Hello,

We run technology classes and would like a new kit: a small three-wheeled hobby car, driven by a propeller that pushes it from behind. Pupils from ten up build it under supervision, with bench tools and soldering irons, then run it on smooth indoor floors. We expect to need 1,000 kits a year.

Our classrooms already have rechargeable AAA cells of 1.2 V and 0.8 Ah, up to 10.5 mm in diameter and 44.5 mm long, with chargers. One cell must power the car for 2.5 hours, at a running power of 0.31 W. Pupils must be able to change it without tools. A worn motor should come off with a screwdriver and a soldering iron.

When switched on, the car must start by itself on a smooth floor. It should weigh no more than 60 g. Our storage compartments are 100 mm long, 120 mm wide and 125 mm high, and the car has to fit with its propeller at any angle. Nothing but the wheels may come within 3 mm of the floor, because our floors have raised joints. Ready to run, it must not tip over on a 12 degree ramp, whichever way it faces.

Expect rough hands. Pupils will pick the car up by whatever sticks up, and they will stop the propeller with the power on, sometimes for minutes. Neither may damage it.

We understand that you have machining, printing, sheet-metal, woodworking and plastics equipment, moulders and casters that you can call on, and the usual suppliers of stock profiles, hobby parts, fasteners and electrical goods.

Please send us a proposal.

Kind regards

# The design

**What the brief turns into**

- Power: 0.31 W at 1.2 V is 0.26 A. Over 2.5 h that takes 0.65 Ah, 81% of the cell.
- Drag: I take 0.1 for greased axles of 1 mm radius, 12.2 mm wheels and 0.01 for the tyres. At 60 g, 0.59 N × (0.1 × 1/12.2 + 0.01) = 11 mN. The propeller must beat that.
- Handling: I expect a 50 g car, so 0.5 N hangs from whatever a pupil grips. A thumb pressing in the cell gives perhaps 10 N.

**Design decisions**

1. **Propeller as large as 0.31 W can turn.** The compartment would take 120 mm. At equal speed, torque grows with at least the fourth power of diameter, so 120 mm needs (120/105)^4 = 1.7 times the torque of 105 mm and pulls the motor above 0.26 A. I choose 105 mm, with flat blades pitched at 33 degrees. I estimate 2,140 rpm, 0.48 mN m and 15 mN of thrust, still to be tested.

2. **Motor up at the propeller's axis.** A 52.5 mm radius plus 3 mm of floor clearance puts the axis at least 55.5 mm up; I set it at 56.7 mm. A motor low on the deck with a belt would still need a shaft and bearings up there, and would lose torque. Direct drive suits a brushed can motor, 12 × 10 × 17.5 mm, of 2.6 ohm and rated at 0.26 A. It gives the 0.48 mN m at its rating and 0.84 mN m stalled. Its own bearings carry the propeller and take the thrust.

3. **One wheel ahead, two behind.** Motor and propeller pull the centre of mass to about 30 mm behind the front axle and 30 mm up. With a 38.5 mm wheelbase and 46.6 mm track, the car tips sideways at 27 degrees. With the single wheel at the rear, the support is so narrow there that it would tip at about 8 degrees.

4. **The cell on top and forward, as counterweight.** Inside a 14 mm high body, the axles leave 36.5 mm between them, too short for the cell. A longer wheelbase would make room, but every change of cell would then open the body with the motor on its lid. An open holder above the deck lets the cell snap in from above. Backward, the car tips at atan((38.5 − 30)/30) = 16 degrees.

5. **A body from cable trunking.** A moulded shell needs a tool for only 1,000 a year. A flat plate needs added axle brackets. PVC trunking of 24 × 14 mm brings two parallel walls to carry the axles and a snap-on lid as deck. The chassis is 65 mm long and the lid 74 mm. Axles of 2 mm turn in greased 2.15 mm holes, drilled through both walls in one jig so that they line up.

6. **Front wheel through the body.** Slots 8.5 mm wide in the floor and 8 mm in the lid let the wheel through. Its fitted tyre, about 12.5 mm in radius, stands 2.5 mm above the deck. A 4 mm riser carries the holder 1.5 mm clear of it.

7. **A looped pylon.** A single bent post would leave the side load to one leg. I bend one 15 × 1 mm PVC strip to a closed loop, 28.5 mm high, 15.2 mm wide at the top and about 21 mm at the foot. Its feet lap under two screws. Hung sideways from the motor, the car puts 0.5 N × 21 mm on the top strip. At the screw hole the section modulus is 12.8 × 1²/6 = 2.1 mm³, so the stress is 5 MPa, about a tenth of what PVC bears.

8. **One screw frees the motor.** The motor is glued to a small seat, whose screw lies ahead of the motor, open from above. Motor, seat and propeller come off together once two leads are unsoldered. The screw turns in a tapped block, 5.2 mm of the riser's bar, cemented under the pylon's top. A nut there would need pliers to hold it, and the brief allows only a screwdriver and a soldering iron.

9. **A propeller from strip and channel.** A moulded, twisted propeller would use the power better, but needs a tool; flat strips should give enough. The hub is a 10 mm slice of PVC channel with a slanted slit in each leg, which sets the pitch. Each blade's hooked root sits inside the leg. Running, a blade pulls with 0.48 g × 29 mm × (224 rad/s)² = 0.7 N, and the hook takes that even if the cement fails. A push-on sleeve on the 1.5 mm shaft drives the hub.

10. **One simple circuit.** Cell, fuse, slide switch and motor form a loop of 2.86 ohm. A blocked motor draws 1.2/2.86 = 0.42 A, or 0.49 A from a fresh cell at 1.4 V, just under the switch's rating of 0.5 A. A short leaves only about 0.2 ohm besides the fuse's 0.06 and would heat cell and leads with 1.2/0.26 = 4.6 A. That is three times the rating of the 1.5 A fuse at the plus tag, which blows. In running, the fuse takes 0.26 × 0.06 = 0.016 V, which costs about 2% of the thrust. The three soldered leads cross no moving joint and stay ahead of the propeller.

**Making, at 1,000 a year**

- Chassis and lid: sawn from trunking, slots milled, holes drilled in jigs. The slots' 2.5 mm corners suit a 5 mm cutter.
- Riser and seat block: sawn from 7 × 4 mm PVC bar, drilled and tapped M2.
- Pylon: die-cut from 1 mm strip, bent hot round 1 and 2 mm inside radii, drilled.
- Motor seat: die-cut and drilled.
- Hub: sawn from channel. Both legs get the same cuts, so the pitches match.
- Blades: die-cut, roots bent hot. One die makes both, so they balance.
- Bought: wheels, tyres, axles, collars, motor, sleeve, holder, fuse, switch, M2 screws and lock nuts, and two fibre washers as eyes.

**Assembly**

1. Stretch the tyres onto the wheels and grease the axle holes.
2. Press one collar and wheel onto the rear axle, pass it through the chassis, and press on the others. All presses bear on the axle, never on the chassis.
3. Hold the front wheel in its slot on a forked anvil, press its axle through and add the second collar. The collars leave 0.8 mm of end play.
4. Screw the pylon to the loose lid, while the screw heads under it can be reached. Cement the seat block under the pylon's top and, before the cement sets, screw the motor seat down into it, which lines the block up. Snap the lid on and secure its rear with two dabs of hot-melt.
5. Screw and glue the holder to the riser. Unsolder its red lead from the plus tag, solder the fuse to the tag and the lead to the fuse's other end, and glue the fuse to the holder's underside. Solder both red leads to the switch, then fix the switch to the deck with hot-melt at its ends.
6. Cement the riser down. The holder screw's tip finds a hole in the lid and places it. Glue on the eyes.
7. Cement the blades into the hub. Support the far end of the motor's shaft, press on the sleeve, and cement the hub to it.
8. Glue the motor to its seat, solder its leads, put in the cell and check that the air blows aft.

**Check against the brief**

These verdicts are for the car without the propeller cage that I ask for below. With the cage and the motor's cut-out on, storage, mass, floor clearance, ramp and starting must be checked again.

- Storage, 100 × 120 × 125 mm: met, at 86 × 105 × about 109 mm with the propeller turning.
- Mass, 60 g: to be weighed; I estimate 50 g.
- Floor clearance, 3 mm: met, 4.2 mm under a blade and 8.2 mm under the body.
- Ramp, 12 degrees: met with the cell in, at 16 degrees backward and 27 sideways.
- 0.31 W for 2.5 h: to be tested. 0.8 Ah / 0.26 A gives 3.1 h from a full, healthy cell.
- Starting by itself: to be tested. At 50 g the drag is 9 mN against an estimated 15 mN.
- Building by pupils from ten up: not shown. The presses need a forked anvil and a hollow punch, which must come with the kits. Solvent cement and epoxy don't belong in children's hands, so the supervisor must make those joints or I must find other glues; then a class has to try the build.
- Cell change without tools: met. The cell snaps into the open holder, whose 10.6 mm between the walls and 48.1 mm between the contacts take your largest, 10.5 × 44.5 mm, and leave 3.6 mm for the spring. Motor change with only screwdriver and iron: met, since the seat's screw turns in a cemented block and there is no nut to hold.
- Lifting by what sticks up: the pylon has ample strength; the glued joints, the propeller and the seat, which only its screw's grip keeps from turning, are to be tested.
- Blocked propeller: missed. The motor turns 0.42² × 2.6 = 0.46 W into heat, and I estimate a rise of 38 K, more on a fresh cell. At 0.49 A it becomes 38 × (0.49/0.42)² = 52 K. In a room of 25 °C that makes 77 °C, which can burn a hand and soften the PVC seat, so a thermal cut-out on the motor must open by 55 °C. It must also stay shut while the car runs, with the motor at about 25 + 38 × (0.26/0.42)² = 40 °C and warmer on a fresh cell. A trial has to find its setting, and its place and weight on the motor have to be worked out.

**Weak spots I accept, unless I name a change**

- The propeller has no guard, so supervision matters, and safety in pupils' hands is missed. It needs a cage against fingers, hair and eyes, screwed on so that it comes off for a change of motor, and with it a higher axis, a longer wheelbase and a new check of thrust, all still to be worked out: only 4.2 − 3 = 1.2 mm is free below the blades, and 3 g of cage would already let the car tip backward at under 12 degrees.
- On a rougher floor, with axle friction of 0.15 and tyres at 0.02, drag reaches 16 mN and the car may not start.
- Without its cell the car tips backward at about 4 degrees.
- A fresh cell and a blocked motor leave the switch no real margin, at 0.49 A of its 0.5 A, so this need is missed. The circuit needs a stronger switch. Such a switch is usually larger, so its place beside the holder and the run of its leads have to be worked out.

The model that follows has no cage, no cut-out and no stronger switch yet; all three must be worked out and made before release.

design.py (build123d, millimetres) builds the pieces and their assembly, and ends with product, the parts list, where each made piece names the folder of its shop programs. Its other words: bodies: what moves as one, the first standing still; joins: how the copies of a body hold; joints: a tree, each at 0 in the pose drawn; holds_by: the pair that keeps a setting, or hand, or load; flexible: thin and springy; stops: copies that meet at the end of a range; rolls: how it runs on the floor; cables: drawn only; order: each copy with the way it comes from, and how far; show: about six seconds of the product at work; along: threaded on before the wire is fixed; in_place: wound, tied or threaded where it sits; yearly: how many are made in a year; spec: the ratings, loads, sizes and flows of such a product; drives: what moves each axis. Part 1 of 2:

FILE: design.py
"""A three-wheeled kit car that a pusher propeller drives.

x points to the car's left, y aft and z up; the origin lies on the floor under the front axle.
"""
from math import atan, cos, degrees, radians, sin, tan

from build123d import *


# ---- Running gear: stock hobby parts for 2 mm axles
AXLE_D = 2
AXLE_CHAMFER = 0.3
FRONT_AXLE_L = 30
REAR_AXLE_L = 50
AXLE_HOLE = 2.15  # plain bearing in the chassis walls, greased
WHEEL_BORE = 1.95  # pressed on the plain rod
COLLAR_BORE = 1.92  # pressed on the plain rod
LEAD_IN = 0.3  # at the mouths of press bores
WHEELBASE = 38.5
TYRE_D = 24.4
TYRE_W = 1.7
TYRE_BORE = 22  # the band is drawn at its free size; stretched onto the groove's root it stands 0.3 prouder
WHEEL_D = 24
WHEEL_W = 3.4
WHEEL_EDGE = 0.4
GROOVE_D = 22.6
GROOVE_W = 1.8
GROOVE_R = 0.4
RECESS_D = 18.5
WHEEL_WEB = 2.4
RECESS_R = 0.7
WHEEL_HUB_D = 5
RECESS_DRAFT = 3
COLLAR_D = 5
COLLAR_L = 2
COLLAR_EDGE = 0.3
COLLAR_GAP = 0.4  # each side; the axles have twice this end play
TRACK = REAR_AXLE_L - WHEEL_W  # the rear wheels are flush with the axle's ends
AXLE_Z = TYRE_D / 2

# ---- Body: PVC cable trunking 24 x 14 and its snap-on lid
TRUNK_W = 24
TRUNK_H = 14
WALL = 1
TRUNK_CORNER = 1
AXLE_UP = 4  # axles above the underside
SEAM = 9.6  # the lid's skirt begins here
SKIRT = 1
TONGUE = 1
BARB = 0.45  # catch of lid and tongue; a squeeze on the trunking's walls lets it go
BARB_FLANK = 15  # its slope takes up the profiles' scatter and draws the lid down
BARB_H = 1.3
BARB_LAND = 0.5
SNAP_PLAY = 0.15  # the seam's width; the bead has the same play
SNAP_GRIP = 0.04  # the barbs spring against the tongues
RIB = 1  # the lid's inner rib, behind the tongue
RIB_GAP = 0.55  # room for the tongue to spring back
RIB_H = 3.8
CHASSIS_FRONT = -4.5
BODY_REAR = 60.5
LID_NOSE = -13.5
NOSE_ANGLE = 30
CHASSIS_SLOT_W = 8.5
CHASSIS_SLOT_END = 14.5
LID_SLOT_W = 8
LID_SLOT_END = 10.5
SLOT_R = 2.5  # rear corners of both wheel slots
NECK_X = TRUNK_W / 2 - SKIRT - SNAP_PLAY - BARB  # the tongue's outer face under its bead
BODY_Z = AXLE_Z - AXLE_UP
DECK_Z = BODY_Z + TRUNK_H

# ---- PVC strip pieces and their screws
STRIP = 1
BEND_R = 1
SCREW_D = 2
SCREW_PITCH = 0.4
SCREW_HOLE = 2.2
SCREW_HEAD_D = 4
SCREW_HEAD_H = 0.5
SHORT_SCREW_L = 6
NUT_AF = 4
NUT_H = 1.6  # the lock nut's hexagon, under its crown
LOCK_NUT_H = 2.2  # ISO 10511 M2

RISER_W = 7
RISER_H = 4
RISER_L = 18
RISER_FRONT = 15

PYLON_Y = 43  # front edge
PYLON_DEPTH = 15
PYLON_H = 28.5
PYLON_TOP_W = 15.2  # between the legs' outer faces, at the top's level
PYLON_LEAN = 6
PYLON_TOP_R = 2
PYLON_RADII = [BEND_R, PYLON_TOP_R, PYLON_TOP_R, BEND_R]
PYLON_LAP = 7.5  # each foot reaches so far past the centre line
PYLON_LAP_GAP = 0.02  # between the lapped feet, until the screws draw them together
FOOT_PITCH = 7  # between the two screws in the feet
FOOT_SCREWS_Y = [PYLON_Y + (PYLON_DEPTH + way * FOOT_PITCH) / 2 for way in (-1, 1)]
SEAT_SCREW_IN = 2.6  # from the pylon's front edge
SEAT_SCREW_Y = PYLON_Y + SEAT_SCREW_IN
SEAT_W = 10
SEAT_NOSE = 3.2  # ahead of its screw
SEAT_R = 4
SEAT_TAIL = 13  # behind its screw
SEAT_BLOCK_L = 2 * SEAT_SCREW_IN  # flush with the pylon's front edge
SEAT_Z = DECK_Z + PYLON_H

# ---- Motor: flat-sided brushed can motor
MOTOR_D = 12
MOTOR_FLATS = 10
MOTOR_L = 17.5
MOTOR_Y = 48  # the end cap's face
CAP_L = 1.5
CAP_BOSS_D = 5
CAP_BOSS_H = 0.7
CAP_DIMPLE_D = 2.4  # round the shaft's end
CAP_SPIGOT = 2.2
CAP_ROOM_D = 9  # brush chamber
TAB_W = 2
TAB_IN = 0.9
CAN_WALL = 0.4
CAN_SEAM = 0.15  # rolled-in line that the end cap seats against
CAN_BOSS_D = 4
CAN_BOSS_H = 1
BUSH_L = 1.6
SHAFT_D = 1.5
SHAFT_OUT = 7
SHAFT_BORE = 1.55
LUG_X = 4
LUG_W = 1.5
LUG_L = 2.2
LUG_T = 0.3
SOLDER = (1.3, 2.2)  # the blob on a lug: across, high
BRUSH_T = 0.12
MAGNET_BORE = 8.6
MAGNET_ARC = 106
MAGNET_L = 9
CORE_D = 8
CORE_L = 7
CORE_Z = -6.5  # middle of core and magnets
CORE_HUB_D = 2.6
POLES = 3
TOOTH_W = 1.1
SHOE_T = 0.55
SHOE_ARC = 96
COIL_R = (1.4, 3.05)
COIL_T = 0.6
COMMUTATOR_D = 2.6
COMMUTATOR_L = 4
TANG = 0.5
ROTOR_PLAY = 0.1  # end play at each bearing
CAN_L = MOTOR_L - CAP_L
BRUSH_Z = 1.2 - CAN_L
MOTOR_FACE_Y = MOTOR_Y + MOTOR_L
MOTOR_Z = SEAT_Z + STRIP + MOTOR_FLATS / 2
LUG_Y = MOTOR_Y - LUG_L + LUG_W / 2  # the lugs' eyes

# ---- Propeller: two strips in the slitted legs of a slice of channel
PROP_D = 105
PROP_ANGLE = 33
PITCH = 33
BLADE_W = 8
BLADE_TIP_W = 3
BLADE_TAPER = 6.5
BLADE_BLEND = 15  # from the edges into the taper
BLADE_TIP_R = 0.5
BLADE_ROOT = TRUNK_W / 2 - WALL  # the hook begins at the leg's inner face
HOOK = 1.5  # straight end of the root hook
HUB_W = 10
HUB_LEG = 9
HUB_CLIP = (1.5, 5)  # the legs' corners are trimmed: across, along
HUB_Y = MOTOR_FACE_Y + SHAFT_OUT  # the web's rear face, flush with the shaft's end
BLADE_AHEAD = 5.3  # the blades' centre line ahead of that face
SLIT_W = 1.1
SLIT_END = BLADE_W / 2 - 0.2  # centre of the slit's round end; the blade's edge stops in it
HUB_HOLE = 1.5  # it centres the hub on the motor shaft's end
HUB_BUSH_D = 6
HUB_BUSH_L = 4
HUB_BUSH_BORE = 1.48  # pressed on the motor shaft

# ---- Supply: one AAA cell (IEC HR03, 10.5 x 44.5 at most) in an open holder
CELL_D = 10.3
CELL_L = 44.3
CELL_PIP_D = 3.7
CELL_PIP_H = 1.2
HOLDER_L = 51
HOLDER_W = 13
HOLDER_H = 11.8
HOLDER_FRONT = -10
HOLDER_WALL = 1.2
HOLDER_CORNER = 4.2
CELL_UP = 6.8  # cell axis above the holder's underside
HOLDER_FLOOR = CELL_UP - CELL_D / 2
LIP_FROM = 6.5  # from the holder's middle
LIP_TO = 20.5
LIP_RAMP = 2.5
LIP_R = 1.5
LIP_TOP = 10.7
LIP_GAP = 9.1
HOLDER_PITCH = 24  # between the two screw holes moulded in its floor
HEAD_POCKET = 0.7
EYELET_D = 4.2
EYELET_SHANK = 2.8
EYELET_BORE = 2.2
EYELET_RIM = 0.6
EYELET_DISH_D = 6
EYELET_DISH = 0.25
CONTACT_T = 0.25
CONTACT_D = 9.4
TAG_X = 4.4  # its two leads leave tags under the floor, plus on the right and minus on the left
TAG_W = 1.4
TAG_L = 1.8
PLUS_TAG_Y = -5
MINUS_TAG_Y = 38
FUSE_L = 6.1
FUSE_W = 2.7  # square
FUSE_Y = PLUS_TAG_Y + CONTACT_T / 2  # its front end is soldered to the plus tag
SPRING_WIRE = 0.5
SPRING_R = (4.3, 2.4)
SPRING_TURNS = 4
SPRING_BITE = 0.2  # 7 mm long when free, so it presses on the cell
EYE_D = 8
EYE_HOLE = 3
EYE_T = 0.5
EYE_X = 5.2
EYE_UP = 3
HOLDER_Y = HOLDER_FRONT + HOLDER_L / 2
HOLDER_INSIDE = HOLDER_L / 2 - HOLDER_WALL
HOLDER_Z = DECK_Z + RISER_H
HOLDER_SCREW_Y = HOLDER_Y + HOLDER_PITCH / 2  # the rear hole; the front one lies over the wheel and stays empty
SPRING_Y = HOLDER_Y + HOLDER_INSIDE - CONTACT_T  # its seat on the minus plate
CELL_REAR = HOLDER_FRONT + HOLDER_WALL + CONTACT_T + CELL_L

# ---- Slide switch, lying on its side with the knob to the left
SWITCH_L = 8.5
SWITCH_W = 3.7
SWITCH_H = 3.5
SWITCH_X = 7.5  # its base
SWITCH_Y = 29
SWITCH_BASE = 0.8
SWITCH_SHEET = 0.3
SWITCH_TRAVEL = 2
SWITCH_NOTCH = (4.6, 1.7)  # in the frame's long sides
CLAW_W = 1
CLAW_PITCH = 6
KNOB = (2, 1.5)  # along its travel, across
KNOB_L = 3
SLIDER_L = 5.8
PIN_PITCH = 2.5
PIN_W = 0.6
PIN_T = 0.4
PIN_L = 3.2
BRIDGE_H = 0.5
BEAD_W = 4.5  # a fillet of hot-melt glue across each closed end
BEAD_H = 1.8  # as high as it reaches out
BEAD_R = 1.6
SWITCH_Z = DECK_Z + SWITCH_W / 2  # it lies flat on the lid, which shuts the lower notch
LEAD_D = 1.5

BASE = (Align.CENTER, Align.CENTER, Align.MIN)
TOP = (Align.CENTER, Align.CENTER, Align.MAX)


def across(y):
    """The plane square to the car's length at y: x to the left, its second axis up, its normal forward."""
    return Plane.XZ.offset(-y)


def mirrored(half):
    """A closed outline from its +x half."""
    return [*half, *[(-x, z) for x, z in reversed(half)]]


# ---------------------------------------------------------------- body

def chassis_section():
    """The trunking: floor, two walls, and on each wall a set-in tongue with a bead for the lid."""
    side = TRUNK_W / 2
    neck, bead = NECK_X, NECK_X + BARB
    back = neck - TONGUE
    catch, top = SEAM + BARB_H, TRUNK_H - WALL
    crest = catch + BARB * tan(radians(BARB_FLANK))
    with BuildSketch() as section:
        Polygon(*mirrored([(side, 0), (side, SEAM - SNAP_PLAY), (neck, SEAM - SNAP_PLAY), (neck, catch), (bead, crest),
                           (bead, crest + BARB_LAND), (neck, top), (back, top), (back, SEAM - WALL), (side - WALL, SEAM - 2 * WALL), (side - WALL, WALL)]), align=None)
        fillet(section.vertices().group_by(Axis.Y)[0], TRUNK_CORNER)
        fillet(section.vertices().filter_by(lambda v: abs(v.Y - WALL) < 0.01 and abs(v.X) < side - WALL / 2), WALL / 2)
    return section.sketch


def lid_section():
    """The lid: a barbed skirt and an inner rib on each side take the trunking's tongue between them."""
    side = TRUNK_W / 2
    inner = side - SKIRT
    barb = NECK_X - SNAP_GRIP
    rib = NECK_X - TONGUE - RIB_GAP
    catch, under = SEAM + BARB_H, TRUNK_H - WALL
    root = catch + (inner - barb) * tan(radians(BARB_FLANK))
    with BuildSketch() as section:
        Polygon(*mirrored([(rib - RIB, under), (rib - RIB, under - RIB_H), (rib, under - RIB_H), (rib, under), (inner, under), (inner, root), (barb, catch),
                           (barb, catch - BARB_LAND), (inner, SEAM), (side, SEAM), (side, TRUNK_H)]), align=None)
        fillet(section.vertices().group_by(Axis.Y)[-1], TRUNK_CORNER)
    return section.sketch


def wheel_slot(width, end):
    with BuildSketch() as slot:
        with Locations((0, end)):
            RectangleRounded(width, TYRE_D + end, SLOT_R, align=(Align.CENTER, Align.MAX))
    return slot.sketch


def make_chassis():
    section, slot = chassis_section(), wheel_slot(CHASSIS_SLOT_W, CHASSIS_SLOT_END)
    with BuildPart() as chassis:
        extrude(across(BODY_REAR) * section, BODY_REAR - CHASSIS_FRONT, dir=(0, -1, 0))
        extrude(slot, WALL, mode=Mode.SUBTRACT)
        with BuildSketch(Plane.YZ):
            with Locations((0, AXLE_UP), (WHEELBASE, AXLE_UP)):
                Circle(AXLE_HOLE / 2)
        extrude(amount=TRUNK_W, both=True, mode=Mode.SUBTRACT)
    return chassis.part


def make_lid():
    section, slot = lid_section(), wheel_slot(LID_SLOT_W, LID_SLOT_END)
    with BuildPart() as lid:
        extrude(across(BODY_REAR) * section, BODY_REAR - LID_NOSE, dir=(0, -1, 0))
        with BuildSketch(Plane.YZ):  # undercut nose
            Polygon((LID_NOSE, TRUNK_H), (LID_NOSE, 0), (LID_NOSE + TRUNK_H * tan(radians(NOSE_ANGLE)), 0), align=None)
        extrude(amount=TRUNK_W, both=True, mode=Mode.SUBTRACT)
        extrude(slot, TRUNK_H, mode=Mode.SUBTRACT)
        with Locations(*[(0, y, TRUNK_H) for y in (HOLDER_SCREW_Y, *FOOT_SCREWS_Y)]):
            Hole(SCREW_HOLE / 2)
    return lid.part


def make_riser():  # a block that lifts the holder clear of the front tyre; its tapped hole at the origin
    with BuildPart() as riser:
        with BuildSketch():
            with Locations((0, RISER_FRONT - HOLDER_SCREW_Y)):
                Rectangle(RISER_W, RISER_L, align=(Align.CENTER, Align.MIN))
        extrude(amount=RISER_H)
        with Locations((0, 0, RISER_H)):
            Hole(SCREW_D / 2)
    return riser.part


def pylon_corners(depth=0.0):
    """The pylon's strip as corner points, at that depth under its outer face, from the end of the lower foot to the end of the upper one."""
    lean = radians(PYLON_LEAN)
    lower, upper, top = depth, STRIP + PYLON_LAP_GAP + depth, PYLON_H - depth
    leg = lambda z: PYLON_TOP_W / 2 + (PYLON_H - z) * tan(lean) - depth / cos(lean)
    return [(PYLON_LAP, lower), (-leg(lower), lower), (-leg(top), top), (leg(top), top), (leg(upper), upper), (-PYLON_LAP, upper)]


def make_pylon():  # one strip bent to a loop; its feet lap under two screws
    outer, inner = pylon_corners(), pylon_corners(STRIP)
    with BuildPart() as pylon:
        with BuildSketch(across(0)):
            with BuildLine():
                FilletPolyline(*outer, radius=[r + STRIP for r in PYLON_RADII])
                FilletPolyline(*inner, radius=PYLON_RADII)
                Line(outer[0], inner[0])
                Line(outer[-1], inner[-1])
            make_face()
        extrude(amount=-PYLON_DEPTH)
        with Locations((0, SEAT_SCREW_IN, PYLON_H)):
            Hole(SCREW_HOLE / 2, STRIP)
        with Locations(*[(0, y - PYLON_Y, 0) for y in FOOT_SCREWS_Y]):  # through both feet
            Hole(SCREW_HOLE / 2, 3 * STRIP)
    return pylon.part


def make_seat_block():  # a piece of the riser's bar that takes the seat's screw; its tapped hole at the origin
    with BuildPart() as block:
        Box(RISER_W, SEAT_BLOCK_L, RISER_H, align=BASE)
        with Locations((0, 0, RISER_H)):
            Hole(SCREW_D / 2)
    return block.part


def make_motor_seat():  # its screw at the origin
    with BuildPart() as seat:
        with BuildSketch():
            with Locations((0, -SEAT_NOSE)):
                RectangleRounded(SEAT_W, SEAT_NOSE + SEAT_TAIL, SEAT_R, align=(Align.CENTER, Align.MIN))
        extrude(amount=STRIP)
        with Locations((0, 0, STRIP)):
            Hole(SCREW_HOLE / 2)
    return seat.part


# ---------------------------------------------------------------- bought: running gear

def make_wheel():  # flat face on z = 0, recess toward +z
    bore, rim, root = WHEEL_BORE / 2, WHEEL_D / 2, GROOVE_D / 2
    flange = (WHEEL_W - GROOVE_W) / 2
    draft = (WHEEL_W - WHEEL_WEB) * tan(radians(RECESS_DRAFT))
    with BuildPart() as wheel:
        with BuildSketch(Plane.XZ) as section:
            Polygon((bore, 0), (rim, 0), (rim, flange), (root, flange), (root, WHEEL_W - flange), (rim, WHEEL_W - flange), (rim, WHEEL_W), (RECESS_D / 2, WHEEL_W),
                    (RECESS_D / 2 - draft, WHEEL_WEB), (WHEEL_HUB_D / 2 + draft, WHEEL_WEB), (WHEEL_HUB_D / 2, WHEEL_W), (bore, WHEEL_W), align=None)
            fillet(section.vertices().filter_by(lambda v: abs(v.Y - WHEEL_WEB) < 0.01), RECESS_R)
            fillet(section.vertices().filter_by(lambda v: abs(v.X - root) < 0.01), GROOVE_R)
            outermost = section.vertices().group_by(Axis.X)[-1].sort_by(Axis.Y)
            fillet([outermost[0], outermost[-1]], WHEEL_EDGE)
            chamfer(section.vertices().group_by(Axis.X)[0].sort_by(Axis.Y)[-1], LEAD_IN)
        revolve(axis=Axis.Z)
    return wheel.part


def make_tyre():
    with BuildPart() as tyre:
        Cylinder(TYRE_D / 2, TYRE_W)
        Hole(TYRE_BORE / 2)
    return tyre.part


def make_collar():
    with BuildPart() as collar:
        Cylinder(COLLAR_D / 2, COLLAR_L, align=BASE)
        Hole(COLLAR_BORE / 2)
        chamfer(collar.edges().filter_by(GeomType.CIRCLE).group_by(SortBy.RADIUS)[0], LEAD_IN)
        fillet(collar.edges().filter_by(GeomType.CIRCLE).group_by(SortBy.RADIUS)[-1], COLLAR_EDGE)
    return collar.part


def axle(length):
    with BuildPart() as rod:
        Cylinder(AXLE_D / 2, length)
        chamfer(rod.edges().filter_by(GeomType.CIRCLE), AXLE_CHAMFER)
    return rod.part


def make_front_axle():
    return axle(FRONT_AXLE_L)


def make_rear_axle():
    return axle(REAR_AXLE_L)


# ---------------------------------------------------------------- propeller

def make_hub():  # the web's rear face on z = 0, the legs toward +z, the blades along y
    with BuildPart() as hub:
        with BuildSketch(Plane.YZ):
            Rectangle(TRUNK_W, HUB_LEG, align=(Align.CENTER, Align.MIN))
            with Locations((0, WALL)):
                Rectangle(TRUNK_W - 2 * WALL, HUB_LEG, align=(Align.CENTER, Align.MIN), mode=Mode.SUBTRACT)
        extrude(amount=HUB_W / 2, both=True)
        with BuildSketch(Plane.XZ):
            Polygon(*mirrored([(HUB_W / 2, 0), (HUB_W / 2, HUB_LEG - HUB_CLIP[1]), (HUB_W / 2 - HUB_CLIP[0], HUB_LEG)]), align=None)
        extrude(amount=TRUNK_W, both=True, mode=Mode.INTERSECT)
        for way in (1, -1):  # a slit in each leg sets the blade's pitch; it opens at the leading edge
            with BuildSketch(Plane((0, 0, BLADE_AHEAD), x_dir=(-way * cos(radians(PITCH)), 0, -sin(radians(PITCH))), z_dir=(0, way, 0))):
                with Locations((SLIT_END - HUB_W, 0)):
                    SlotCenterToCenter(2 * HUB_W, SLIT_W)
            extrude(amount=TRUNK_W, mode=Mode.SUBTRACT)
        Hole(HUB_HOLE / 2)
    return hub.part


def blade_outline(root):
    """The flat of a blade, from x = root to its tip: corners as (x, y) or (x, y, radius)."""
    tip, half = PROP_D / 2, BLADE_W / 2
    edge = [(root, half), (tip - BLADE_TAPER, half, BLADE_BLEND), (tip, BLADE_TIP_W / 2, BLADE_TIP_R)]
    return [*[(x, -y, *r) for x, y, *r in edge], *reversed(edge)]


def make_blade():  # x from the propeller's axis; the hook, toward -z, bears on the hub's leg
    with BuildPart() as blade:
        with BuildSketch() as flat:
            Polygon(*[corner[:2] for corner in blade_outline(BLADE_ROOT)], align=None)
            fillet(flat.vertices().group_by(Axis.X)[1], BLADE_BLEND)
            fillet(flat.vertices().group_by(Axis.X)[-1], BLADE_TIP_R)
        extrude(amount=STRIP / 2, both=True)
        with BuildSketch(Plane.XZ):
            with BuildLine():
                back = BLADE_ROOT - BEND_R - STRIP
                arc = TangentArc((BLADE_ROOT, STRIP / 2), (back, -STRIP / 2 - BEND_R), tangent=(-1, 0))
                Line(arc @ 1, arc @ 1 - Vector(0, HOOK))
                offset(amount=STRIP, side=Side.LEFT)
            make_face()
        extrude(amount=BLADE_W / 2, both=True)
    return blade.part


def make_hub_bush():  # a bought push-on sleeve; it drives the hub, keeps it square and takes its thrust
    with BuildPart() as bush:
        Cylinder(HUB_BUSH_D / 2, HUB_BUSH_L, align=TOP)
        Hole(HUB_BUSH_BORE / 2)
        chamfer(bush.edges().filter_by(GeomType.CIRCLE).group_by(SortBy.RADIUS)[0], LEAD_IN)
    return bush.part


# ---------------------------------------------------------------- bought: motor (front face on z = 0, shaft toward +z)

def flat_round(inset=0.0):
    with BuildSketch() as outline:
        Circle(MOTOR_D / 2 - inset)
        Rectangle(MOTOR_D, MOTOR_FLATS - 2 * inset, mode=Mode.INTERSECT)
    return outline.sketch


def sector(inner, outer, arc):
    reach = 2 * outer
    with BuildSketch() as piece:
        Circle(outer)
        Circle(inner, mode=Mode.SUBTRACT)
        x, y = reach * cos(radians(arc / 2)), reach * sin(radians(arc / 2))
        Polygon((0, 0), (x, -y), (x, y), align=None, mode=Mode.INTERSECT)
    return piece.sketch


def make_motor_can():
    outside, inside, seam = flat_round(), flat_round(CAN_WALL), flat_round() - flat_round(CAN_SEAM)
    with BuildPart() as can:
        extrude(outside, -CAN_L)
        fillet(can.edges().group_by(Axis.Z)[-1], CAN_WALL)
        Cylinder(CAN_BOSS_D / 2, CAN_BOSS_H, align=BASE)
        extrude(Pos(0, 0, -CAN_WALL) * inside, -CAN_L, mode=Mode.SUBTRACT)
        extrude(Pos(0, 0, CAP_SPIGOT - CAN_L) * seam, 2 * CAN_SEAM, dir=(0, 0, -1), mode=Mode.SUBTRACT)
        Hole(CAN_BOSS_D / 2 - CAN_WALL)
        with PolarLocations(MOTOR_D / 2 - TAB_IN, 2):  # tabs bent into the end cap's notches
            with Locations((0, 0, -CAN_L)):
                Box(TAB_IN - 0.1, TAB_W - 0.4, 2 * CAN_WALL, align=(Align.MIN, Align.CENTER, Align.MAX))
    return can.part


def make_motor_end_cap():
    outside, inside = flat_round(), flat_round(CAN_WALL)
    with BuildPart() as cap:
        extrude(Pos(0, 0, -CAN_L) * outside, -CAP_L)
        fillet(cap.edges().group_by(Axis.Z)[0], 0.3)
        extrude(Pos(0, 0, -CAN_L) * inside, CAP_SPIGOT)
        with Locations((0, 0, -CAN_L)):
            Cylinder(CAP_ROOM_D / 2, CAP_SPIGOT, align=BASE, mode=Mode.SUBTRACT)
            with PolarLocations(MOTOR_D / 2, 2):
                Box(2 * TAB_IN, TAB_W, CAP_L, align=TOP, mode=Mode.SUBTRACT)
            with PolarLocations(LUG_X, 2):
                Box(LUG_T, LUG_W, CAP_L, align=TOP, mode=Mode.SUBTRACT)
        with Locations((0, 0, -MOTOR_L)):
            Cylinder(CAP_BOSS_D / 2, CAP_BOSS_H, align=TOP)
        fillet(cap.edges().group_by(Axis.Z)[0], 0.3)
        with Locations(Location((0, 0, -MOTOR_L - CAP_BOSS_H), (180, 0, 0))):
            CounterBoreHole(SHAFT_BORE / 2, CAP_DIMPLE_D / 2, CAP_BOSS_H / 2)  # rear bearing
    return cap.part


def make_motor_brush():  # solder lug outside, leaf on the commutator inside
    lie = COMMUTATOR_D / 2
    with BuildPart() as brush:
        with Locations((LUG_X, 0, BRUSH_Z + LUG_W / 2)):
            Box(LUG_T, LUG_W, BRUSH_Z + LUG_W / 2 + MOTOR_L + LUG_L, align=TOP)
        fillet(brush.edges().filter_by(Axis.X).group_by(Axis.Z)[0], 0.6)
        with Locations(Location((LUG_X, 0, LUG_W / 2 - MOTOR_L - LUG_L), (0, 90, 0))):
            Hole(0.35)
        with BuildSketch(Plane.XY.offset(BRUSH_Z)):
            with Locations((LUG_X + LUG_T / 2, lie)):
                Rectangle(LUG_X + lie, BRUSH_T, align=(Align.MAX, Align.MIN))
                Rectangle(LUG_T, lie, align=Align.MAX)
        extrude(amount=LUG_W / 2, both=True)
    return brush.part


def make_motor_magnet():
    arc = sector(MAGNET_BORE / 2, MOTOR_D / 2 - CAN_WALL, MAGNET_ARC)
    with BuildPart() as magnet:
        extrude(Pos(0, 0, CORE_Z) * arc, MAGNET_L / 2, both=True)
    return magnet.part


def make_motor_bush():
    with BuildPart() as bush:
        with Locations((0, 0, CAN_BOSS_H)):
            Cylinder(CAN_BOSS_D / 2 - CAN_WALL, BUSH_L, align=TOP)
        Hole(SHAFT_BORE / 2)
    return bush.part


def make_motor_rotor():  # shaft, thrust sleeve and three-pole core
    shoe = sector(CORE_D / 2 - SHOE_T, CORE_D / 2, SHOE_ARC)
    with BuildPart() as rotor:
        with Locations((0, 0, SHAFT_OUT)):
            Cylinder(SHAFT_D / 2, SHAFT_OUT + MOTOR_L + CAP_BOSS_H / 2, align=TOP)
        chamfer(rotor.edges().filter_by(GeomType.CIRCLE), 0.2)
        with BuildSketch(Plane.XY.offset(CORE_Z)):
            Circle(CORE_HUB_D / 2)
            with PolarLocations(0, POLES):
                Rectangle(CORE_D / 2 - SHOE_T / 2, TOOTH_W, align=(Align.MIN, Align.CENTER))
                add(shoe)
        extrude(amount=CORE_L / 2, both=True)
        with Locations((0, 0, CORE_Z)):
            Cylinder(CORE_HUB_D / 2, CAN_BOSS_H - BUSH_L - ROTOR_PLAY - CORE_Z, align=BASE)
    return rotor.part


def make_motor_winding():  # a coil on each pole, wired to its segment of the commutator
    foot, head = ROTOR_PLAY - CAN_L, CORE_Z - CORE_L / 2 - COIL_T
    with BuildPart() as coil:
        with BuildSketch(Plane((COIL_R[0], 0, CORE_Z), x_dir=(0, 1, 0), z_dir=(1, 0, 0))):
            RectangleRounded(TOOTH_W + 2 * COIL_T, CORE_L + 4 * COIL_T, COIL_T + 0.3)
            Rectangle(TOOTH_W, CORE_L, mode=Mode.SUBTRACT)
        extrude(amount=COIL_R[1] - COIL_R[0])
        with Locations((COMMUTATOR_D / 2, 0, head)):  # its tang
            Box(TANG, TANG, head - foot - COMMUTATOR_L + TANG, align=TOP)
    with BuildPart() as winding:
        with Locations((0, 0, foot)):
            Cylinder(COMMUTATOR_D / 2, COMMUTATOR_L, align=BASE)
            with PolarLocations(COMMUTATOR_D / 2, POLES, 180 / POLES):  # gaps between the segments
                Box(0.4, 0.15, COMMUTATOR_L, align=BASE, mode=Mode.SUBTRACT)
            Hole(SHAFT_D / 2)
        with PolarLocations(0, POLES):
            add(coil.part)
    return winding.part


# ---------------------------------------------------------------- bought: holder (underside on z = 0, middle at the origin), cell, eyes

def make_holder_tray():
    inner = HOLDER_W / 2 - HOLDER_WALL
    with BuildPart() as lips:
        with BuildSketch(Plane.XZ):
            with Locations((0, CELL_UP)):
                Circle(HOLDER_W / 2)
                Circle(inner, mode=Mode.SUBTRACT)
                Rectangle(LIP_GAP, HOLDER_W, mode=Mode.SUBTRACT)
        extrude(amount=HOLDER_L / 2, both=True)
        with BuildSketch(Plane.YZ) as side:
            with Locations(*[(way * (LIP_FROM + LIP_TO) / 2, CELL_UP) for way in (1, -1)]):
                Trapezoid(LIP_TO - LIP_FROM, LIP_TOP - CELL_UP, degrees(atan((LIP_TOP - CELL_UP) / LIP_RAMP)), align=(Align.CENTER, Align.MIN))
            fillet(side.vertices().group_by(Axis.Y)[-1], LIP_R)
        extrude(amount=HOLDER_W, both=True, mode=Mode.INTERSECT)
    with BuildPart() as tray:
        with BuildSketch(Plane.XZ) as end:
            Rectangle(HOLDER_W, HOLDER_H, align=(Align.CENTER, Align.MIN))
            fillet(end.vertices().group_by(Axis.Y)[-1], HOLDER_CORNER)
        extrude(amount=HOLDER_L / 2, both=True)
        fillet([*tray.edges().group_by(Axis.Y)[0], *tray.edges().group_by(Axis.Y)[-1]], 0.4)
        with Locations((0, 0, CELL_UP)):
            Box(HOLDER_W, 2 * HOLDER_INSIDE, HOLDER_H, align=BASE, mode=Mode.SUBTRACT)
        with Locations((0, 0, HOLDER_FLOOR)):
            Box(2 * inner, 2 * HOLDER_INSIDE, HOLDER_H, align=BASE, mode=Mode.SUBTRACT)
        add(lips.part)
        with Locations(*[Location((0, way * HOLDER_L / 2, CELL_UP), (-90 * way, 0, 0)) for way in (1, -1)]):
            CounterBoreHole(EYELET_SHANK / 2, EYELET_DISH_D / 2, EYELET_DISH, HOLDER_WALL)
        with Locations((0, 0, HOLDER_FLOOR)), GridLocations(0, HOLDER_PITCH, 1, 2):  # a screw's head lies below the cell
            CounterBoreHole(SCREW_HOLE / 2, SCREW_HEAD_D / 2 + 0.2, HEAD_POCKET)
        with Locations((-TAG_X, PLUS_TAG_Y - HOLDER_Y), (TAG_X, MINUS_TAG_Y - HOLDER_Y)):
            Box(TAG_W, CONTACT_T, HOLDER_FLOOR, align=BASE, mode=Mode.SUBTRACT)
    return tray.part


def holder_contact(way, tag_y):
    """An eyelet through the end wall holds a plate, whose strip runs along the floor to a solder tag."""
    wall, side, tag = way * HOLDER_INSIDE, way * TAG_X, tag_y - HOLDER_Y
    dish = HOLDER_WALL - EYELET_DISH
    with BuildPart() as contact:
        with Locations(Location((0, wall, CELL_UP), (-90 * way, 0, 0))):
            Cylinder(EYELET_SHANK / 2, dish, align=BASE)
            with Locations((0, 0, dish)):
                Cylinder(EYELET_D / 2, EYELET_RIM, align=BASE)
            Hole(EYELET_BORE / 2)
            Cylinder(CONTACT_D / 2, CONTACT_T, align=TOP)
        fillet(contact.edges().filter_by(GeomType.CIRCLE).group_by(Axis.Y)[-1 if way > 0 else 0], 0.4)
        with Locations((side, wall - way * CONTACT_T / 2, HOLDER_FLOOR)):
            Box(TAG_W, CONTACT_T, CELL_UP - HOLDER_FLOOR, align=BASE)
        with Locations((side, (wall + tag) / 2, HOLDER_FLOOR)):
            Box(TAG_W, abs(wall - tag), CONTACT_T, align=BASE)
        with Locations((side, tag, HOLDER_FLOOR + CONTACT_T)):
            Box(TAG_W, CONTACT_T, HOLDER_FLOOR + CONTACT_T + TAG_L, align=TOP)
    return contact.part


def make_holder_plus_contact():
    return holder_contact(-1, PLUS_TAG_Y)


def make_holder_minus_contact():
    return holder_contact(1, MINUS_TAG_Y)


def make_holder_spring():  # conical, wide end on z = 0
    height = SPRING_Y - CELL_REAR - SPRING_WIRE + SPRING_BITE
    coil = Helix(height / SPRING_TURNS, height, SPRING_R[0], center=(0, 0, SPRING_WIRE / 2), cone_angle=-degrees(atan((SPRING_R[0] - SPRING_R[1]) / height)))
    with BuildPart() as spring:
        with BuildSketch(Plane(coil @ 0, z_dir=coil % 0)):
            Circle(SPRING_WIRE / 2)
        sweep(path=coil, is_frenet=True)
    return spring.part


def make_cell():  # minus end on z = 0
    with BuildPart() as cell:
        Cylinder(CELL_D / 2, CELL_L - CELL_PIP_H, align=BASE)
        fillet(cell.edges().filter_by(GeomType.CIRCLE), 0.5)
        Cylinder(CELL_PIP_D / 2, CELL_L, align=BASE)
    return cell.part


def make_fuse():  # front end on y = 0, top on z = 0
    with BuildPart() as fuse:
        Box(FUSE_W, FUSE_L, FUSE_W, align=(Align.CENTER, Align.MIN, Align.MAX))
    return fuse.part


def make_eye():
    with BuildPart() as eye:
        Cylinder(EYE_D / 2, EYE_T, align=BASE)
        Hole(EYE_HOLE / 2)
    return eye.part


# ---------------------------------------------------------------- bought: switch (base on z = 0, knob toward +z, sliding along x)

def make_switch_frame():
    with BuildPart() as frame:
        with Locations((0, 0, SWITCH_BASE)):
            Box(SWITCH_L, SWITCH_W, SWITCH_H - SWITCH_BASE, align=BASE)
            fillet(frame.edges().filter_by(Axis.Y).group_by(Axis.Z)[-1], 2 * SWITCH_SHEET)
            Box(SWITCH_L - 2 * SWITCH_SHEET, SWITCH_W - 2 * SWITCH_SHEET, SWITCH_H - SWITCH_BASE - SWITCH_SHEET, align=BASE, mode=Mode.SUBTRACT)
            Box(SWITCH_NOTCH[0], SWITCH_W, SWITCH_NOTCH[1], align=BASE, mode=Mode.SUBTRACT)
        with Locations((0, 0, SWITCH_H)):  # the window's ends stop the knob
            Box(KNOB[0] + SWITCH_TRAVEL, KNOB[1] + 0.2, SWITCH_SHEET, align=TOP, mode=Mode.SUBTRACT)
        with GridLocations(CLAW_PITCH, SWITCH_W - SWITCH_SHEET, 2, 2):  # claws round the base
            Box(CLAW_W, SWITCH_SHEET, SWITCH_BASE, align=BASE)
    return frame.part


def make_switch_base():
    with BuildPart() as base:
        Box(SWITCH_L, SWITCH_W, SWITCH_BASE, align=BASE)
        with GridLocations(CLAW_PITCH, SWITCH_W - SWITCH_SHEET, 2, 2):
            Box(CLAW_W, SWITCH_SHEET, SWITCH_BASE, align=BASE, mode=Mode.SUBTRACT)
        with GridLocations(PIN_PITCH, 0, 3, 1):
            Box(PIN_W, PIN_T, SWITCH_BASE, align=BASE, mode=Mode.SUBTRACT)
    return base.part


def make_switch_pin():
    with BuildPart() as pin:
        with Locations((0, 0, SWITCH_BASE)):
            Box(PIN_W, PIN_T, SWITCH_BASE + PIN_L, align=TOP)
    return pin.part


def make_switch_knob():
    with BuildPart() as knob:
        with Locations((0, 0, SWITCH_H + KNOB_L)):
            Box(*KNOB, KNOB_L + 2 * SWITCH_SHEET, align=TOP)
        fillet(knob.edges().group_by(Axis.Z)[-1], 0.3)
        with Locations((0, 0, SWITCH_BASE + 0.05)):  # slider, with a pocket for the bridge
            Box(SLIDER_L, SWITCH_W - 2 * SWITCH_SHEET - 0.1, SWITCH_H - SWITCH_BASE - SWITCH_SHEET - 0.1, align=BASE)
        with Locations((0, 0, SWITCH_BASE)):
            Box(PIN_PITCH + PIN_W, KNOB[1], BRIDGE_H, align=BASE, mode=Mode.SUBTRACT)
    return knob.part


def make_switch_bridge():  # joins the middle pin to one outer pin
    with BuildPart() as bridge:
        with Locations((0, 0, SWITCH_BASE)):
            Box(PIN_PITCH + PIN_W, KNOB[1], BRIDGE_H, align=BASE)
            Box(PIN_PITCH - PIN_W, KNOB[1], BRIDGE_H - 0.15, align=BASE, mode=Mode.SUBTRACT)
    return bridge.part


# ---------------------------------------------------------------- glue and solder

def make_glue_bead():  # on z = 0: a fillet against a closed end of the switch, which lies toward -y
    with BuildPart() as bead:
        with BuildSketch():
            SlotOverall(BEAD_W, 2 * BEAD_H)
        extrude(amount=BEAD_H)
        fillet(bead.edges().group_by(Axis.Z)[-1], BEAD_R)
        Box(SWITCH_H, SWITCH_L, SWITCH_W, align=(Align.CENTER, Align.MAX, Align.MIN), mode=Mode.SUBTRACT)
    return bead.part


def make_solder_joint():  # round the eye of a motor lug, which comes from +z
    with BuildPart() as blob:
        with BuildSketch():
            Ellipse(SOLDER[0] / 2, SOLDER[1] / 2)
            split(bisect_by=Plane.YZ)
        revolve(axis=Axis.Y)
        with Locations((0, 0, -LUG_W / 2)):
            Box(LUG_T, LUG_W, LUG_L, align=BASE, mode=Mode.SUBTRACT)
    return blob.part


# ---------------------------------------------------------------- bought: fasteners

def screw(length):
    """Thin-head M2 screw with a cross recess; it bears on z = 0."""
    with BuildPart() as part:
        Cylinder(SCREW_HEAD_D / 2, SCREW_HEAD_H, align=BASE)
        fillet(part.edges().group_by(Axis.Z)[-1], 0.3)
        Cylinder(SCREW_D / 2, length, align=TOP)
        chamfer(part.edges().group_by(Axis.Z)[0], 0.25)
        with BuildSketch(Plane.XY.offset(SCREW_HEAD_H)):
            Rectangle(2, 0.5)
            Rectangle(0.5, 2)
        extrude(amount=-0.4, mode=Mode.SUBTRACT)
    return part.part


def make_short_screw():
    return screw(SHORT_SCREW_L)


def hexagon_nut():
    with BuildPart() as nut:
        Cylinder(NUT_AF / 2 / cos(radians(30)), NUT_H, align=BASE)
        chamfer(nut.edges().filter_by(GeomType.CIRCLE), 0.28)
        with BuildSketch():
            RegularPolygon(NUT_AF / 2, 6, major_radius=False)
        extrude(amount=NUT_H, mode=Mode.INTERSECT)
        Hole(SCREW_D / 2)
    return nut.part


def make_lock_nut():
    hexagon = hexagon_nut()
    with BuildPart() as nut:
        add(hexagon)
        Cylinder(NUT_AF / 2 - 0.1, LOCK_NUT_H, align=BASE)  # crown, rolled over the nylon ring
        chamfer(nut.edges().group_by(Axis.Z)[-1], 0.3)
        Hole(SCREW_D / 2)
    return nut.part

# ---------------------------------------------------------------- assembly

LEFTWARD, RIGHTWARD, AFT, FORWARD, DOWNWARD = (0, 90, 0), (0, -90, 0), (-90, 0, 0), (90, 0, 0), (180, 0, 0)  # where a piece's +z points
COLLAR_X = TRUNK_W / 2 + COLLAR_GAP
WHEEL_X = (TRACK + WHEEL_W) / 2
MOTOR_AT = Location((0, MOTOR_FACE_Y, MOTOR_Z), AFT)
ROTOR_AT = MOTOR_AT * Rot(0, 0, PROP_ANGLE)
HUB_AT = ROTOR_AT * Pos(0, 0, HUB_Y - MOTOR_FACE_Y)
BUSH_AT = HUB_AT * Pos(0, 0, -WALL)
BLADES_AT = [HUB_AT * Rot(0, 0, turn) * Location((0, 0, -BLADE_AHEAD), (-PITCH, 0, 0)) for turn in (0, 180)]
HOLDER_AT = Pos(0, HOLDER_Y, HOLDER_Z)
SWITCH_AT = Plane((SWITCH_X, SWITCH_Y, SWITCH_Z), x_dir=(0, 1, 0), z_dir=(1, 0, 0)).location
KNOB_AT = SWITCH_AT * Pos(-SWITCH_TRAVEL / 2, 0, 0)  # forward: off

if __name__ == "__main__":
    wheel, tyre, collar, blade, eye = make_wheel(), make_tyre(), make_collar(), make_blade(), make_eye()
    short_screw, lock_nut, bead, solder = make_short_screw(), make_lock_nut(), make_glue_bead(), make_solder_joint()
    magnet, brush, pin = make_motor_magnet(), make_motor_brush(), make_switch_pin()
    assembly = Compound(children=[
        Location((0, 0, BODY_Z)) * make_chassis(),  # Chassis-1
        Location((0, 0, BODY_Z)) * make_lid(),  # Lid-1
        Location((0, 0, AXLE_Z), LEFTWARD) * make_front_axle(),  # Front axle-1
        Location((0, WHEELBASE, AXLE_Z), LEFTWARD) * make_rear_axle(),  # Rear axle-1
        Location((-WHEEL_W / 2, 0, AXLE_Z), LEFTWARD) * wheel,  # Wheel-1
        Location((WHEEL_X, WHEELBASE, AXLE_Z), RIGHTWARD) * wheel,  # Wheel-2
        Location((-WHEEL_X, WHEELBASE, AXLE_Z), LEFTWARD) * wheel,  # Wheel-3
        *[Location((x, y, AXLE_Z), LEFTWARD) * tyre for x, y in ((0, 0), (TRACK / 2, WHEELBASE), (-TRACK / 2, WHEELBASE))],  # Tyre
        *[Location((x, y, AXLE_Z), way) * collar for y in (0, WHEELBASE) for x, way in ((COLLAR_X, LEFTWARD), (-COLLAR_X, RIGHTWARD))],  # Collar
        Location((0, HOLDER_SCREW_Y, DECK_Z)) * make_riser(),  # Riser-1
        HOLDER_AT * make_holder_tray(),  # Holder tray-1
        HOLDER_AT * make_holder_plus_contact(),  # Holder plus contact-1
        HOLDER_AT * make_holder_minus_contact(),  # Holder minus contact-1
        Location((0, SPRING_Y, HOLDER_Z + CELL_UP), FORWARD) * make_holder_spring(),  # Holder spring-1
        Location((0, CELL_REAR, HOLDER_Z + CELL_UP), FORWARD) * make_cell(),  # Cell-1
        Location((-TAG_X, FUSE_Y, HOLDER_Z)) * make_fuse(),  # Fuse-1
        *[Location((x, HOLDER_FRONT, HOLDER_Z + EYE_UP), FORWARD) * eye for x in (EYE_X, -EYE_X)],  # Eye
        Location((0, PYLON_Y, DECK_Z)) * make_pylon(),  # Pylon-1
        *[Location((0, y, DECK_Z - WALL), DOWNWARD) * short_screw for y in FOOT_SCREWS_Y],  # Short screw
        *[Location((0, y, DECK_Z + 2 * STRIP + PYLON_LAP_GAP)) * lock_nut for y in FOOT_SCREWS_Y],  # Lock nut
        Location((0, SEAT_SCREW_Y, SEAT_Z)) * make_motor_seat(),  # Motor seat-1
        Location((0, SEAT_SCREW_Y, SEAT_Z + STRIP)) * short_screw,  # Short screw-3
        Location((0, SEAT_SCREW_Y, SEAT_Z - STRIP - RISER_H)) * make_seat_block(),  # Seat block-1
        Location((0, HOLDER_SCREW_Y, HOLDER_Z + HOLDER_FLOOR - HEAD_POCKET)) * short_screw,  # Short screw-4
        MOTOR_AT * make_motor_can(),  # Motor can-1
        MOTOR_AT * make_motor_end_cap(),  # Motor end cap-1
        MOTOR_AT * make_motor_bush(),  # Motor bush-1
        *[MOTOR_AT * Rot(0, 0, turn) * magnet for turn in (0, 180)],  # Motor magnet
        *[MOTOR_AT * Rot(0, 0, turn) * brush for turn in (0, 180)],  # Motor brush
        *[Location((x, LUG_Y, MOTOR_Z), AFT) * solder for x in (LUG_X, -LUG_X)],  # Solder joint
        ROTOR_AT * make_motor_rotor(),  # Motor rotor-1
        ROTOR_AT * make_motor_winding(),  # Motor winding-1
        BUSH_AT * make_hub_bush(),  # Hub bush-1
        HUB_AT * Rot(180, 0, 90) * make_hub(),  # Propeller hub-1
        *[place * blade for place in BLADES_AT],  # Propeller blade
        SWITCH_AT * make_switch_frame(),  # Switch frame-1
        SWITCH_AT * make_switch_base(),  # Switch base-1
        *[SWITCH_AT * Pos(k * PIN_PITCH, 0, 0) * pin for k in (-1, 0, 1)],  # Switch pin
        KNOB_AT * make_switch_knob(),  # Switch knob-1
        KNOB_AT * make_switch_bridge(),  # Switch bridge-1
        *[Location((SWITCH_X + SWITCH_H / 2, SWITCH_Y + way * SWITCH_L / 2, DECK_Z), (0, 0, turn)) * bead for way, turn in ((-1, 180), (1, 0))],  # Glue bead
    ])


def copies(name, count):
    return [f"{name}-{k + 1}" for k in range(count)]


def screw_thread(length):
    return [{"male": True, "d": SCREW_D, "pitch": SCREW_PITCH, "from": [0, 0, 0], "to": [0, 0, -length]}]


def lead(finish, *way):
    return {"d": LEAD_D, "finish": finish, "through": [["frame", list(point), list(heading)] for point, heading in way]}


WHITE = "#f1efe2 plastic"
MOTOR = "brushed DC motor 12 x 10 x 17.5, for 1 to 3 V, 2.6 ohm, 0.26 A rated; at 1.2 V 5100 rpm free, 0.46 A stalled"
HOLDER = "battery holder 1 x AAA, 51 x 13 x 12, two screw holes, red and black leads"
SWITCH = "miniature slide switch SS-12D00, SPDT, 8.5 x 3.7 x 3.5, 0.5 A 50 V"
STATOR = ["Motor can-1", "Motor end cap-1", "Motor bush-1", *copies("Motor magnet", 2), *copies("Motor brush", 2)]
ROTOR = ["Motor rotor-1", "Motor winding-1"]
SLIDER = ["Switch knob-1", "Switch bridge-1"]
TRAY = ["Holder tray-1", "Holder plus contact-1", "Holder minus contact-1", "Holder spring-1"]
UP, DOWN, LEFT, RIGHT, AHEAD, BEHIND = [0, 0, 1], [0, 0, -1], [1, 0, 0], [-1, 0, 0], [0, -1, 0], [0, 1, 0]
TAG_Z = HOLDER_Z - TAG_L + LEAD_D / 2
PIN_X = SWITCH_X - PIN_L / 2

product = {
    "name": "Propeller-driven three-wheeled hobby car",
    "yearly": 1000,
    "pieces": {
        "Chassis": {"folder": "chassis", "material": "PVC", "finish": WHITE},
        "Lid": {"folder": "lid", "material": "PVC", "finish": WHITE},
        "Riser": {"folder": "riser", "material": "PVC", "finish": WHITE,
                  "threads": [{"male": False, "d": SCREW_D, "pitch": SCREW_PITCH, "from": [0, 0, RISER_H], "to": [0, 0, 0]}]},
        "Pylon": {"folder": "pylon", "material": "PVC", "finish": WHITE},
        "Motor seat": {"folder": "motor_seat", "material": "PVC", "finish": WHITE},
        "Seat block": {"folder": "seat_block", "material": "PVC", "finish": WHITE,
                       "threads": [{"male": False, "d": SCREW_D, "pitch": SCREW_PITCH, "from": [0, 0, RISER_H], "to": [0, 0, 0]}]},
        "Propeller hub": {"folder": "hub", "material": "PVC", "finish": WHITE},
        "Propeller blade": {"folder": "blade", "material": "PVC", "finish": WHITE},
        "Hub bush": {"bought": "push-on shaft sleeve 6 x 4 for a 1.5 mm motor shaft, ABS", "material": "ABS", "finish": "#e6e4d8 plastic", "grams": 0.11},
        "Wheel": {"bought": "hobby pulley 24 x 3.4, push fit on a 2 mm axle", "material": "acetal (POM)", "finish": "#e6e4d8 plastic", "grams": 1.68},
        "Tyre": {"bought": "rubber band for a 24 mm hobby pulley, 22 x 1.2 x 1.7", "material": "rubber NR", "finish": "#d6b80e rubber", "grams": 0.16},
        "Collar": {"bought": "push-on axle sleeve 5 x 2 for a 2 mm axle", "material": "HDPE", "finish": "#ffa114 plastic", "grams": 0.03},
        "Front axle": {"bought": "hobby axle 2 x 30, polished and nickel-plated steel", "material": "steel", "finish": "nickel", "grams": 0.74},
        "Rear axle": {"bought": "hobby axle 2 x 50, polished and nickel-plated steel", "material": "steel", "finish": "nickel", "grams": 1.23},
        "Motor can": {"bought": MOTOR, "material": "steel", "finish": "nickel", "grams": 2.2},
        "Motor end cap": {"bought": MOTOR, "material": "PA6", "finish": "black plastic", "grams": 0.3},
        "Motor bush": {"bought": MOTOR, "material": "sintered bronze", "finish": "bronze", "grams": 0.07},
        "Motor magnet": {"bought": MOTOR, "material": "ferrite", "finish": "dark grey", "grams": 0.55},
        "Motor brush": {"bought": MOTOR, "material": "phosphor bronze", "finish": "tin", "grams": 0.03},
        "Motor rotor": {"bought": MOTOR, "material": "steel", "finish": "steel", "grams": 1.5},
        "Motor winding": {"bought": MOTOR, "material": "copper", "finish": "copper", "grams": 0.7},
        "Holder tray": {"bought": HOLDER, "material": "ABS", "finish": "black plastic", "grams": 2.5},
        "Holder plus contact": {"bought": HOLDER, "material": "brass", "finish": "nickel", "grams": 0.25},
        "Holder minus contact": {"bought": HOLDER, "material": "brass", "finish": "nickel", "grams": 0.2},
        "Holder spring": {"bought": HOLDER, "material": "spring steel", "finish": "nickel", "grams": 0.13, "flexible": True},
        "Cell": {"bought": "NiMH cell AAA 1.2 V 0.8 Ah", "material": "steel", "finish": "#f0782a plastic", "grams": 12},
        "Fuse": {"bought": "fast fuse 1.5 A, square, 6.1 x 2.7 x 2.7, with end caps for soldering", "material": "ceramic", "finish": WHITE, "grams": 0.11},
        "Switch frame": {"bought": SWITCH, "material": "steel", "finish": "blackened steel", "grams": 0.16},
        "Switch base": {"bought": SWITCH, "material": "phenolic laminate", "finish": "#9a6b32 plastic", "grams": 0.03},
        "Switch pin": {"bought": SWITCH, "material": "brass", "finish": "tin", "grams": 0.01},
        "Switch knob": {"bought": SWITCH, "material": "acetal (POM)", "finish": "black plastic", "grams": 0.06},
        "Switch bridge": {"bought": SWITCH, "material": "phosphor bronze", "finish": "silver", "grams": 0.01},
        "Glue bead": {"bought": "hot-melt glue", "material": "EVA resin", "finish": "#b5a868 plastic", "grams": 0.012},  # a blob from a glue stick
        "Solder joint": {"bought": "lead-free solder wire", "material": "tin", "finish": "tin", "grams": 0.01},  # it takes in the lead's bare end
        "Eye": {"bought": "red fibre washer 3 x 8 x 0.5", "material": "vulcanised fibre", "finish": "#d2403a paint", "grams": 0.03},
        "Short screw": {"bought": "thin-head cross-recess screw M2x6", "material": "steel", "finish": "nickel", "grams": 0.19, "threads": screw_thread(SHORT_SCREW_L)},
        "Lock nut": {"bought": "ISO10511 M2"},
    },
    "bodies": {
        "frame": ["Chassis-1"],
        "front wheel": ["Front axle-1", "Wheel-1", "Tyre-1", "Collar-1", "Collar-2"],
        "rear wheels": ["Rear axle-1", "Wheel-2", "Wheel-3", "Tyre-2", "Tyre-3", "Collar-3", "Collar-4"],
        "propeller": [*ROTOR, "Hub bush-1", "Propeller hub-1", *copies("Propeller blade", 2)],
        "switch knob": SLIDER,
    },
    "joins": [
        ["Lid-1", "Chassis-1", "glue"],  # two dabs of hot-melt inside the open rear end keep the lid from sliding; they peel off
        ["Lid-1", "Chassis-1", "snap"],
        *[[part, "Front axle-1", "press"] for part in ("Wheel-1", "Collar-1", "Collar-2")],
        *[[part, "Rear axle-1", "press"] for part in ("Wheel-2", "Wheel-3", "Collar-3", "Collar-4")],
        *[[band, disc, "press"] for band, disc in zip(copies("Tyre", 3), copies("Wheel", 3))],  # stretched into their grooves
        ["Cell-1", "Holder tray-1", "snap"],
        *[[ring, "Holder tray-1", "glue"] for ring in copies("Eye", 2)],
        ["Riser-1", "Lid-1", "glue"],  # solvent cement
        ["Seat block-1", "Pylon-1", "glue"],  # solvent cement; the screw pulls the block against the strip
        ["Holder tray-1", "Riser-1", "glue"],  # it keeps the holder from turning about its screw
        ["Fuse-1", "Holder plus contact-1", "solder"],
        ["Fuse-1", "Holder tray-1", "glue"],  # it takes the lead's pull
        ["Motor can-1", "Motor seat-1", "glue"],  # epoxy; motor and seat come off together, by one screw
        *[[blob, part, "glue"] for blob in copies("Glue bead", 2) for part in ("Lid-1", "Switch frame-1")],
        *[[blob, lug, "solder"] for blob, lug in zip(copies("Solder joint", 2), copies("Motor brush", 2))],
        ["Hub bush-1", "Motor rotor-1", "press"],  # it holds some 30 mN m
        ["Propeller hub-1", "Hub bush-1", "glue"],  # ABS-to-PVC cement, face to face; the thrust pushes them together
        *[[strip, "Propeller hub-1", "glue"] for strip in copies("Propeller blade", 2)],
    ],
    "joints": [
        {"name": "front axle", "type": "hinge", "on": "frame", "moves": "front wheel", "at": [0, 0, AXLE_Z], "axis": LEFT},
        {"name": "rear axle", "type": "hinge", "on": "frame", "moves": "rear wheels", "at": [0, WHEELBASE, AXLE_Z], "axis": LEFT},
        {"name": "propeller", "type": "hinge", "on": "frame", "moves": "propeller", "at": [0, MOTOR_FACE_Y, MOTOR_Z], "axis": BEHIND},
        {"name": "switch", "type": "slide", "on": "frame", "moves": "switch knob", "at": [SWITCH_X + SWITCH_H, SWITCH_Y - SWITCH_TRAVEL / 2, SWITCH_Z], "axis": BEHIND,
         "range": [0, SWITCH_TRAVEL], "holds_by": ["Switch bridge-1", "Switch base-1"]},  # the switch's own spring and detent hold it with 2 N
    ],
    "stops": [{"joint": "switch", "at": at, "between": ["Switch knob-1", "Switch frame-1"]} for at in (0, SWITCH_TRAVEL)],
    # Direct drive. At 1.2 V the propeller holds the motor at 2140 rpm and 0.48 mN m, which is its rated 0.26 A, and gives 15 mN of thrust (18 on a fresh cell, 13 at 1.1 V).
    "drives": [{"joint": "propeller", "by": ["Motor can-1", "Motor rotor-1"], "rated": 0.00048, "peak": 0.00084, "speed": 12800}],
    "rolls": {"along": AHEAD, "wheels": [["front axle", "Tyre-1"], ["rear axle", "Tyre-2"], ["rear axle", "Tyre-3"]]},
